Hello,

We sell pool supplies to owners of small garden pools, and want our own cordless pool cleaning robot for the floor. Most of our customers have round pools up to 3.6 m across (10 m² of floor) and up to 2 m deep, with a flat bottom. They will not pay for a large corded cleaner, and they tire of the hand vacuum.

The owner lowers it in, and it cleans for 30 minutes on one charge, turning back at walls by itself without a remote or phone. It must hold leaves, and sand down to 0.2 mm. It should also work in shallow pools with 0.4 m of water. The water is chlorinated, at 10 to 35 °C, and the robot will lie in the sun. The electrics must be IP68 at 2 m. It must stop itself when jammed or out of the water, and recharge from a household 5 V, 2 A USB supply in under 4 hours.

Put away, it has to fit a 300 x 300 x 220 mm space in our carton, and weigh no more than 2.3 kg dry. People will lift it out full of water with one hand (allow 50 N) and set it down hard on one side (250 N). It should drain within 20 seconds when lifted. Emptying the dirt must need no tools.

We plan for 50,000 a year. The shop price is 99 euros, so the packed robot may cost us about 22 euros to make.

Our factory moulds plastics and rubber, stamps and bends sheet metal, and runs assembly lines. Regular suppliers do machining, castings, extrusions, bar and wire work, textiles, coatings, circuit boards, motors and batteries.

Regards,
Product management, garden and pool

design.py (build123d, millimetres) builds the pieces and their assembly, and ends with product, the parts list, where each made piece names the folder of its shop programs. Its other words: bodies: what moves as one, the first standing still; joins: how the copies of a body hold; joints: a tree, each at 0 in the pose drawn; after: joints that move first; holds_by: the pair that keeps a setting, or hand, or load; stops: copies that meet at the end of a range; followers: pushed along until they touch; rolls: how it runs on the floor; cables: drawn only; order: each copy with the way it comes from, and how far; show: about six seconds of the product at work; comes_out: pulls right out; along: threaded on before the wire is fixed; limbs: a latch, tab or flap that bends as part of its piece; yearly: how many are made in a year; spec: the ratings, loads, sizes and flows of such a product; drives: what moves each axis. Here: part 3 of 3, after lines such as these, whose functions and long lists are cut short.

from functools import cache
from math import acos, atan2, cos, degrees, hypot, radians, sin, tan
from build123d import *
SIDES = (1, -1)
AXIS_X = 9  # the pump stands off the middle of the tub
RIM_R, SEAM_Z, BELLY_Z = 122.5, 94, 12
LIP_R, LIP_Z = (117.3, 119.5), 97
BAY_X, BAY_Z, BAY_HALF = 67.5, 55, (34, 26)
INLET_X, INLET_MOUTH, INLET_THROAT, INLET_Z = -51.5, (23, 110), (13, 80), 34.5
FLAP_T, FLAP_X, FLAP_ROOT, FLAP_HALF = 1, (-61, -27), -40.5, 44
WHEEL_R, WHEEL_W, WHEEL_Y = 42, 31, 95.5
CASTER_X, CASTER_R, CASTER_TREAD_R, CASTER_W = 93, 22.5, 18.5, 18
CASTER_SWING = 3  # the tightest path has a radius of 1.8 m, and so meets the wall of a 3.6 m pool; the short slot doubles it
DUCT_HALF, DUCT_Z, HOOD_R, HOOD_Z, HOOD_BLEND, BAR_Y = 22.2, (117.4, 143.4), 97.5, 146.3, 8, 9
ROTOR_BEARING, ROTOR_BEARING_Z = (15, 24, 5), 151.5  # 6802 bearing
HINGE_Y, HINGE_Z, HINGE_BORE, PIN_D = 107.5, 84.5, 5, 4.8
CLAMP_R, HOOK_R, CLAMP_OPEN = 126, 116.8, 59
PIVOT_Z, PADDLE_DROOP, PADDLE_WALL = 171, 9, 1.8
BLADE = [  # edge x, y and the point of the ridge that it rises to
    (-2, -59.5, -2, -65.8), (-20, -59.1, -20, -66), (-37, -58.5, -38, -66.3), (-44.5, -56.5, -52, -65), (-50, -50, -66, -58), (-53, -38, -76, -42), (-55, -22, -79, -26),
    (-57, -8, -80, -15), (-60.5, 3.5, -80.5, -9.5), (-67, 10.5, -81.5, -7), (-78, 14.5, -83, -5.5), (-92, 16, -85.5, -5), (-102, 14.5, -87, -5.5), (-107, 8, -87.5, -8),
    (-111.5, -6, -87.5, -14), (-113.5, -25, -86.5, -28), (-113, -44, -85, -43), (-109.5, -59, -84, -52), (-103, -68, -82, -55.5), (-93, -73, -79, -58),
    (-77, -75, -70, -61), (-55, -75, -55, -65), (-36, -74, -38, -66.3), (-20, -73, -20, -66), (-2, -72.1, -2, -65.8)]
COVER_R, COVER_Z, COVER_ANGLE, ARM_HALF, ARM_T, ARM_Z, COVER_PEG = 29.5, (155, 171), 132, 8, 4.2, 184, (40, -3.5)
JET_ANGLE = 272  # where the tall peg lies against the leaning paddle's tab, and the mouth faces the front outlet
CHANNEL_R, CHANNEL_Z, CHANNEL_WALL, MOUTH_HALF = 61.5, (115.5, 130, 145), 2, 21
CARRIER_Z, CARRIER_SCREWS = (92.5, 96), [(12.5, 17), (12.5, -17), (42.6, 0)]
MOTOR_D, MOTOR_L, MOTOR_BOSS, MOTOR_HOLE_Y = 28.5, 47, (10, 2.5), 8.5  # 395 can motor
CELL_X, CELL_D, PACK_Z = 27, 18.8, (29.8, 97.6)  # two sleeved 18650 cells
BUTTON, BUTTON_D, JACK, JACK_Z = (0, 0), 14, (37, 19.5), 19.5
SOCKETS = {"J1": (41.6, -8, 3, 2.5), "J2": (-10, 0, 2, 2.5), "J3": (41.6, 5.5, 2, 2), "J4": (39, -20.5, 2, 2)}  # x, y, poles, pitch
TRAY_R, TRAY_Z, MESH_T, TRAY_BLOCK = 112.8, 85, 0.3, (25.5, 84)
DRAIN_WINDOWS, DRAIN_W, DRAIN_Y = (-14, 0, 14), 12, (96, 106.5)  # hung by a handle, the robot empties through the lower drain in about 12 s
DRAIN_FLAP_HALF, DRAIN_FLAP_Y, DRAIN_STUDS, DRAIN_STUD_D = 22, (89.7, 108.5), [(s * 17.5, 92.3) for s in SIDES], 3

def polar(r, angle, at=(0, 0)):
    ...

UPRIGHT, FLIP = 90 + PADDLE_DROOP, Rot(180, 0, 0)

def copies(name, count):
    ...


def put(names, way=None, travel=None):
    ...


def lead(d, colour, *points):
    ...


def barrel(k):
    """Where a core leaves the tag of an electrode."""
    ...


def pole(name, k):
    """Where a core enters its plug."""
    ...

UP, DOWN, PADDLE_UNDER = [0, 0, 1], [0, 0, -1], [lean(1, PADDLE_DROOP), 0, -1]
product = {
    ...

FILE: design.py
    "bodies": {
        "tub": ["Tub-1"],
        "top": ["Dome-1", *copies("Handle", 2), *copies("Handle washer", 4), *copies("Handle screw", 4), "Bearing ring-1", "Paddle bracket-1", *copies("Bracket screw", 2),
                "Diverter bearing outer ring-1", *copies("Retaining washer", 2), *copies("Retaining screw", 2), "Support sleeve-1", "Fixing plate-1", *copies("Plate screw", 4),
                *copies("Pod screw", 4), "Pod housing-1", "Pod lid-1", "Pod gasket-1",
                *copies("Lid screw", 7), "Shaft seal-1", *copies("Electrode", 2), *copies("Electrode O-ring", 2), *copies("Ring tag", 2), *copies("Electrode nut", 2),
                "Motor carrier-1", *copies("Carrier screw", 3), "Pump motor stator-1", *copies("Motor screw", 2), "Tether washer-1", "Tether screw-1",
                "Battery pack-1", "Cell pad-1", "Control board-1", "Power switch-1", "Battery header-1", "Battery plug-1", "Motor header-1",
                "Motor plug-1", *copies("Small header", 2), *copies("Small plug", 2), "Button membrane-1", "Button ring-1", "Charge socket-1", "Socket plug-1"],
        "impeller": ["Impeller-1", "Impeller clip-1", "Pump motor rotor-1"],
        "diverter": ["Rotating cover-1", "Upper channel shell-1", "Lower channel shell-1", *copies("Channel screw", 4), "Cover washer-1", "Cover screw-1",
                     "Diverter bearing inner ring-1"],
        "paddle": ["Upper paddle shell-1", "Lower paddle shell-1", "Paddle float-1", *copies("Paddle screw", 3)],
        **{f"{side} wheel": [f"Side wheel-{k}", f"Snap ring-{k}", f"Wheel bearing outer ring-{2 * k - 1}", f"Wheel bearing outer ring-{2 * k}"]
           for k, side in ((1, "left"), (2, "right"))},
        **{f"{end} caster": [f"Caster fork-{k}", f"Caster axle-{k}"] for k, end in ((1, "rear"), (2, "front"))},
        **{f"{end} caster wheel": [f"Caster wheel-{k}"] for k, end in ((1, "rear"), (2, "front"))},
        **{f"{side} clamp": [f"Clamp-{k}"] for k, side in ((1, "right"), (2, "left"))},
    },
    "joins": [
        *[[f"Bumper strip-{k}", "Tub-1", "snap"] for k in (1, 2)],
        *[[f"Caster sleeve-{k}", "Tub-1", "snap"] for k in (1, 2)],
        *[[f"Caster axle-{k}", f"Caster fork-{k}", "snap"] for k in (1, 2)],
        *[[f"Caster fork-{k}", f"Caster sleeve-{k}", "snap"] for k in (1, 2)],
        *[[f"Clamp-{k}", "Tub-1", "snap"] for k in (1, 2)],
        *[[f"Snap ring-{k}", f"Side wheel-{k}", "snap"] for k in (1, 2)],
        *[[f"Wheel bearing outer ring-{k + 1}", f"Side wheel-{k // 2 + 1}", "press"] for k in range(4)],
        *[[f"Drain flap-{k}", "Filter tray-1", "snap"] for k in (1, 2)],
        ["Scraper-1", "Tub-1", "stake"], ["Scraper-1", "Scraper lip-1", "stake"], ["Filter tray-1", "Filter mesh-1", "overmould"], ["Filter tray-1", "Tub-1", "rests"],
        ["Bearing ring-1", "Dome-1", "snap"], ["Diverter bearing outer ring-1", "Dome-1", "press"], ["Support sleeve-1", "Fixing plate-1", "snap"],
        ["Impeller clip-1", "Pump motor rotor-1", "snap"], ["Shaft seal-1", "Pod lid-1", "press"], ["Cell pad-1", "Battery pack-1", "glue"],
        ["Button ring-1", "Pod housing-1", "weld"],  # ultrasonic
        ["Charge socket-1", "Pod housing-1", "glue"], ["Socket plug-1", "Charge socket-1", "press"], ["Motor carrier-1", "Control board-1", "stake"],
        *[[part, "Control board-1", "solder"] for part in ("Power switch-1", "Battery header-1", "Motor header-1", *copies("Small header", 2))],
        *[[f"{name} plug-{k}", f"{name} header-{k}", "press"] for name, k in (("Battery", 1), ("Motor", 1), ("Small", 1), ("Small", 2))],  # friction latches
    ],
    "joints": [
        {"name": "top", "type": "slide", "on": "tub", "moves": "top", "at": [0, 0, SEAM_Z], "axis": UP, "range": [0, 90], "comes_out": True, "holds_by": "hand",
         "after": {"left clamp": CLAMP_OPEN, "right clamp": CLAMP_OPEN}},
        {"name": "impeller", "type": "hinge", "on": "top", "moves": "impeller", "at": [AXIS_X, 0, CARRIER_Z[0]], "axis": UP},
        {"name": "diverter", "type": "hinge", "on": "top", "moves": "diverter", "at": [AXIS_X, 0, ROTOR_BEARING_Z], "axis": UP, "holds_by": "load"},
        {"name": "paddle", "type": "hinge", "on": "top", "moves": "paddle", "at": [AXIS_X, BLADE[0][3], PIVOT_Z], "axis": [0, 1, 0], "range": [0, 2 * UPRIGHT], "holds_by": "load"},
        *[{"name": f"{side} wheel", "type": "hinge", "on": "tub", "moves": f"{side} wheel", "at": [0, s * (WHEEL_Y + WHEEL_W / 2), WHEEL_R], "axis": [0, 1, 0]}
          for s, side in ((-1, "left"), (1, "right"))],
        *[{"name": f"{end} caster", "type": "hinge", "on": "tub", "moves": f"{end} caster", "at": [s * CASTER_X, 0, BAY_Z], "axis": UP, "range": [-CASTER_SWING, CASTER_SWING],
           "holds_by": "load"}
          for s, end in ((1, "rear"), (-1, "front"))],
        *[{"name": f"{end} caster wheel", "type": "hinge", "on": f"{end} caster", "moves": f"{end} caster wheel", "at": [s * CASTER_X, 0, CASTER_R], "axis": [0, 1, 0]}
          for s, end in ((1, "rear"), (-1, "front"))],
        *[{"name": f"{side} clamp", "type": "hinge", "on": "tub", "moves": f"{side} clamp", "at": [0, s * HINGE_Y, HINGE_Z], "axis": [-s, 0, 0], "range": [0, CLAMP_OPEN],
           "holds_by": [f"Clamp-{k}", "Dome-1"]}
          for k, s, side in ((1, 1, "right"), (2, -1, "left"))],
    ],
    "stops": [  # pulled out and turned half round, a caster runs in the short slot instead; only the long one is listed
        *[{"joint": "paddle", "at": angle, "between": ["Upper paddle shell-1", "Dome-1"]} for angle in (0, 2 * UPRIGHT)],
        *[{"joint": f"{end} caster", "at": s * CASTER_SWING, "between": [f"Caster fork-{k}", "Tub-1"]} for k, end in ((1, "rear"), (2, "front")) for s in SIDES],
        *[{"joint": f"{side} clamp", "at": CLAMP_OPEN, "between": [f"Clamp-{k}", f"Side wheel-{3 - k}"]} for k, side in ((1, "right"), (2, "left"))],
    ],

    # The swirl always drags the diverter anticlockwise, and the paddle's pallet and tab let it on by half a turn at each wall
    "followers": [{"joint": "diverter", "between": ["Rotating cover-1", "Upper paddle shell-1"], "toward": 1, "runs_on": 180}],
    "limbs": [{"name": "inlet flap", "of": "Inlet flap-1", "box": [[FLAP_X[0] - 1, -FLAP_HALF - 1, -1], [FLAP_ROOT, FLAP_HALF + 1, FLAP_T + 1]],
               "at": [FLAP_ROOT, 0, INLET_Z + FLAP_T], "axis": [0, 1, 0], "range": [0, 45]},
              *[{"name": f"{side} drain", "of": f"Drain flap-{k}", "box": [[-DRAIN_FLAP_HALF - 1, DRAIN_Y[0] - 1, -FLAP_T - 1], [DRAIN_FLAP_HALF + 1, DRAIN_FLAP_Y[1] + 1, 1]],
                 "at": [0, s * (DRAIN_Y[0] - 1), SEAM_Z - FLAP_T], "axis": [-s, 0, 0], "range": [0, 35]} for k, s, side in ((1, 1, "right"), (2, -1, "left"))]],
    # 10 mN m at 7500 rpm and 1.6 A, direct; the impeller takes 8.3 and the seal 1.5; the controller limits the current to 3 A
    "drives": [{"joint": "impeller", "by": ["Pump motor stator-1", "Pump motor rotor-1"], "rated": 0.01, "peak": 0.02, "speed": 45000, "brake": False}],
    "rolls": {"along": [1, 0, 0], "wheels": [["left wheel", "Side wheel-1"], ["right wheel", "Side wheel-2"], ["rear caster wheel", "Caster wheel-1"],
                                             ["front caster wheel", "Caster wheel-2"]]},
    # Rails: VBAT, 7.4 V from the pack through its protection circuit and fuse F1, 1.6 A running; +5V from regulator U2, 20 mA; CHARGE, 8.4 V 1 A from the charger in the USB lead.
    # Charge switch: MOSFETs Q2 and Q3, which U1 closes only with 8.2 to 8.6 V at the socket and the pack between 0 and 45 C.
    # Pump motor: MOSFET Q1 with flywheel diode D1, shunt R1 and its amplifier U3, header J2, two cores of 0.33 mm2 (AWG 22).
    # Pack and its thermistor: header J1, three cores. Charge socket: header J3, two cores. Water electrodes: controller U1, header J4, two cores.
    # Power button SW1, buzzer and lamp sit on the board. The button, loss of water, low voltage or a stall turn Q1 off. There is no brake and no encoder.
    # Motor, pack, electrodes and board all hang from the lid, and are wired in the open. Only the socket's lead has slack: it is plugged in over the pod's rim, and folds into a corner
    "cables": [
        *[lead(1.4, colour, ((0, s * 11, CARRIER_Z[0] - MOTOR_L - 3), (-0.5, -s * 0.85, 0)), pole("J2", k)) for k, s, colour in ((0, -1, "black"), (1, 1, "red"))],
        *[lead(1.4, colour, ((CELL_X + 8.5, (k - 1) * 2.5, 56), (1, 0, 0)), ((SOCKETS["J1"][0], (k - 1) * 2.5 - 3, 48), (0, -0.45, -0.9)), pole("J1", k))
          for k, colour in enumerate(("black", "white", "red"))],
        *[lead(1.1, colour, ((*polar(s * 2.5, -45, JACK), JACK_Z + 12.5), UP), ((*polar(s * 2.5, -45, JACK), 68), UP), ((41, 14.5, 77 - s), (0.35, -0.95, 0)),
               ((42.5, 7 + s, 68), DOWN), pole("J3", k)) for k, s, colour in ((0, -1, "black"), (1, 1, "red"))],
        lead(1.1, "yellow", barrel(1), ((40, -19.5, 60), DOWN), pole("J4", 0)),
        lead(1.1, "yellow", barrel(0), ((43, 3, 83), (0, -1, -0.2)), ((42, -14, 66), (0, -0.25, -1)), pole("J4", 1)),
    ],
    "order": [
        put("Tub-1"),
        put("Bumper strip-1", [1, 0, 0], 70), put("Bumper strip-2", [-1, 0, 0], 70),
        put(copies("Counterweight", 2), UP, 85), put(copies("Special washer", 2), UP, 75), put(copies("Weight screw", 2), UP, 85),
        put("Inlet flap-1", UP, 70), put("Inlet cover plate-1", UP, 70), put(copies("Flap screw", 3), UP, 70),
        put(copies("Caster sleeve", 2), DOWN, 60),
        *[step for k, s in ((1, -1), (2, 1)) for step in (
            {"group": f"caster {k}", "steps": [put(f"Caster fork-{k}"), put(f"Caster wheel-{k}", DOWN, 40), put(f"Caster axle-{k}", [0, s, 0], 40)]},
            put(f"@caster {k}", DOWN, 70),
            {"group": f"wheel {k}", "steps": [put(f"Side wheel-{k}"), *[put([f"Wheel bearing {side} ring-{n}" for side in ("inner", "outer")], [0, s, 0], 30)
                                                                        for n in (2 * k - 1, 2 * k)]]},
            put(f"@wheel {k}", [0, s, 0], 40), *[put(f"{name}-{k}", [0, s, 0], 40) for name in ("Wheel washer", "Wheel screw", "Snap ring")])],
        {"group": "scraper", "steps": [put("Scraper lip-1"), put("Scraper-1", [-1, 0, 0], 15)]},
        put("@scraper", DOWN, 35),
        {"group": "filter", "steps": [put("Filter mesh-1"), put("Filter tray-1", UP, 20), put(copies("Drain flap", 2), DOWN, 20)]},
        put("@filter", UP, 30),
        {"group": "top", "steps": [
            put("Dome-1"),
            put(["Diverter bearing inner ring-1", "Diverter bearing outer ring-1"], UP, 40), put(copies("Retaining washer", 2), UP, 30), put(copies("Retaining screw", 2), UP, 35),
            put(copies("Handle", 2), UP, 50), put(copies("Handle washer", 4), DOWN, 20), put(copies("Handle screw", 4), DOWN, 35),
            {"group": "channel", "steps": [put("Upper channel shell-1"), put("Lower channel shell-1", DOWN, 20), put(copies("Channel screw", 4), DOWN, 30)]},
            put("@channel", DOWN, 70), put("Rotating cover-1", UP, 45), put("Cover washer-1", DOWN, 55), put("Cover screw-1", DOWN, 70),
            {"group": "pump", "steps": [
                put("Fixing plate-1"), put("Support sleeve-1", UP, 15),
                {"group": "pod", "steps": [
                    put("Pod housing-1"), put("Button membrane-1", UP, 90), put("Button ring-1", UP, 90), put("Charge socket-1", DOWN, 25), put("Socket plug-1", DOWN, 15),
                    put("Tether washer-1", DOWN, 15), put("Tether screw-1", DOWN, 20), put("Pod gasket-1", UP, 10),
                    {"group": "lid", "steps": [
                        put("Pod lid-1"), put("Shaft seal-1", DOWN, 15), put(copies("Electrode O-ring", 2), UP, 10), put(copies("Electrode", 2), UP, 20),
                        put(copies("Ring tag", 2), DOWN, 10), put(copies("Electrode nut", 2), DOWN, 15),
                        {"group": "carrier", "steps": [put("Motor carrier-1"), put(["Pump motor stator-1", "Pump motor rotor-1"], DOWN, 95), put(copies("Motor screw", 2), UP, 35),
                                                       put("Battery pack-1", UP, 95), put("Cell pad-1", UP, 25)]},
                        put("@carrier", DOWN, 40), put(copies("Carrier screw", 3), DOWN, 80),
                        {"group": "board", "steps": [put("Control board-1"), put("Power switch-1", DOWN, 10),
                                                     put(["Battery header-1", "Motor header-1", *copies("Small header", 2)], UP, 10)]},
                        put("@board", DOWN, 15), {"put": ["Motor plug-1"], "path": [[0, 0, 6], [-15, 0, 0]]},
                        {"put": ["Battery plug-1", *copies("Small plug", 2)], "path": [[0, 0, 6], [15, 0, 0]]}]},
                    put("@lid", UP, 85), put(copies("Lid screw", 7), UP, 35)]},
                put("@pod", DOWN, 30), put(copies("Pod screw", 4), DOWN, 105), put("Impeller-1", UP, 25), put("Impeller clip-1", [-1, 0, 0], 8)]},
            put("@pump", DOWN, 50), put(copies("Plate screw", 4), DOWN, 115),
            put("Bearing ring-1", [0, -1, 0], 40),
            {"group": "paddle", "steps": [put("Upper paddle shell-1"), put("Paddle float-1", PADDLE_UNDER, 20),
                                          put("Lower paddle shell-1", PADDLE_UNDER, 25), put(copies("Paddle screw", 3), PADDLE_UNDER, 20)]},
            put("@paddle", [0, -1, 0], 22), put("Paddle bracket-1", [0, -1, 0], 35), put(copies("Bracket screw", 2), UP, 40)]},
        put("@top", UP, 100),
        put("Clamp-1", [0, 1, 0], 30), put("Clamp-2", [0, -1, 0], 30),
    ],
    "show": [
        {"move": {"paddle": 50, "impeller": 900, "inlet flap": 40, "roll": 50, "rear caster": CASTER_SWING, "front caster": -CASTER_SWING}, "seconds": 0.9, "steady": True},
        {"move": {"roll": 300, "impeller": 2200}, "seconds": 1.3, "steady": True},
        {"move": {"paddle": UPRIGHT, "impeller": 3200}, "seconds": 1},
        {"move": {"paddle": UPRIGHT + 20, "impeller": 4000, "roll": 265, "rear caster": -CASTER_SWING, "front caster": CASTER_SWING}, "seconds": 0.8, "steady": True},
        {"move": {"paddle": 2 * UPRIGHT - 50, "impeller": 4800, "roll": 170}, "seconds": 0.8, "steady": True},
        {"move": {"roll": 0, "impeller": 5800}, "seconds": 1, "steady": True},
    ],
    "spec": {"grams": 2000, "volts": 7.4, "watts": 12, "ip": 68, "run_hours": 0.5,  # the controller ends the run after 30 minutes
             "loads": [{"on": "Handle-1", "newtons": 50, "way": UP}, {"in": "Pod housing-1", "bar": 0.2},  # lifted full of water; 2 m deep
                       {"on": "Side wheel-1", "newtons": 250, "way": UP, "at": [0, -WHEEL_Y - WHEEL_W / 2, 0]}],  # set down hard on one wheel
             "flows": [
                 {"of": "water", "bar": 0.05, "in": [INLET_X - 5, 0, BELLY_Z + 3], "out": [INLET_X, 0, TRAY_Z - 15], "open": {"inlet flap": 40}, "bore": 5},
                 {"of": "water", "bar": 0.05, "in": [INLET_X, 0, SEAM_Z + 5], "out": [AXIS_X - HOOD_R + 10, 0, CHANNEL_Z[1]],
                  "open": {"paddle": 50, "diverter": JET_ANGLE - COVER_ANGLE}, "bore": 4},
                 {"of": "water", "bar": 0.02, "in": [0, DRAIN_Y[0] + 5, LIP_Z + 3], "out": [0, DRAIN_Y[1] + 3, TRAY_Z + 1.5], "open": {"right drain": 35}, "bore": 3}]},
}
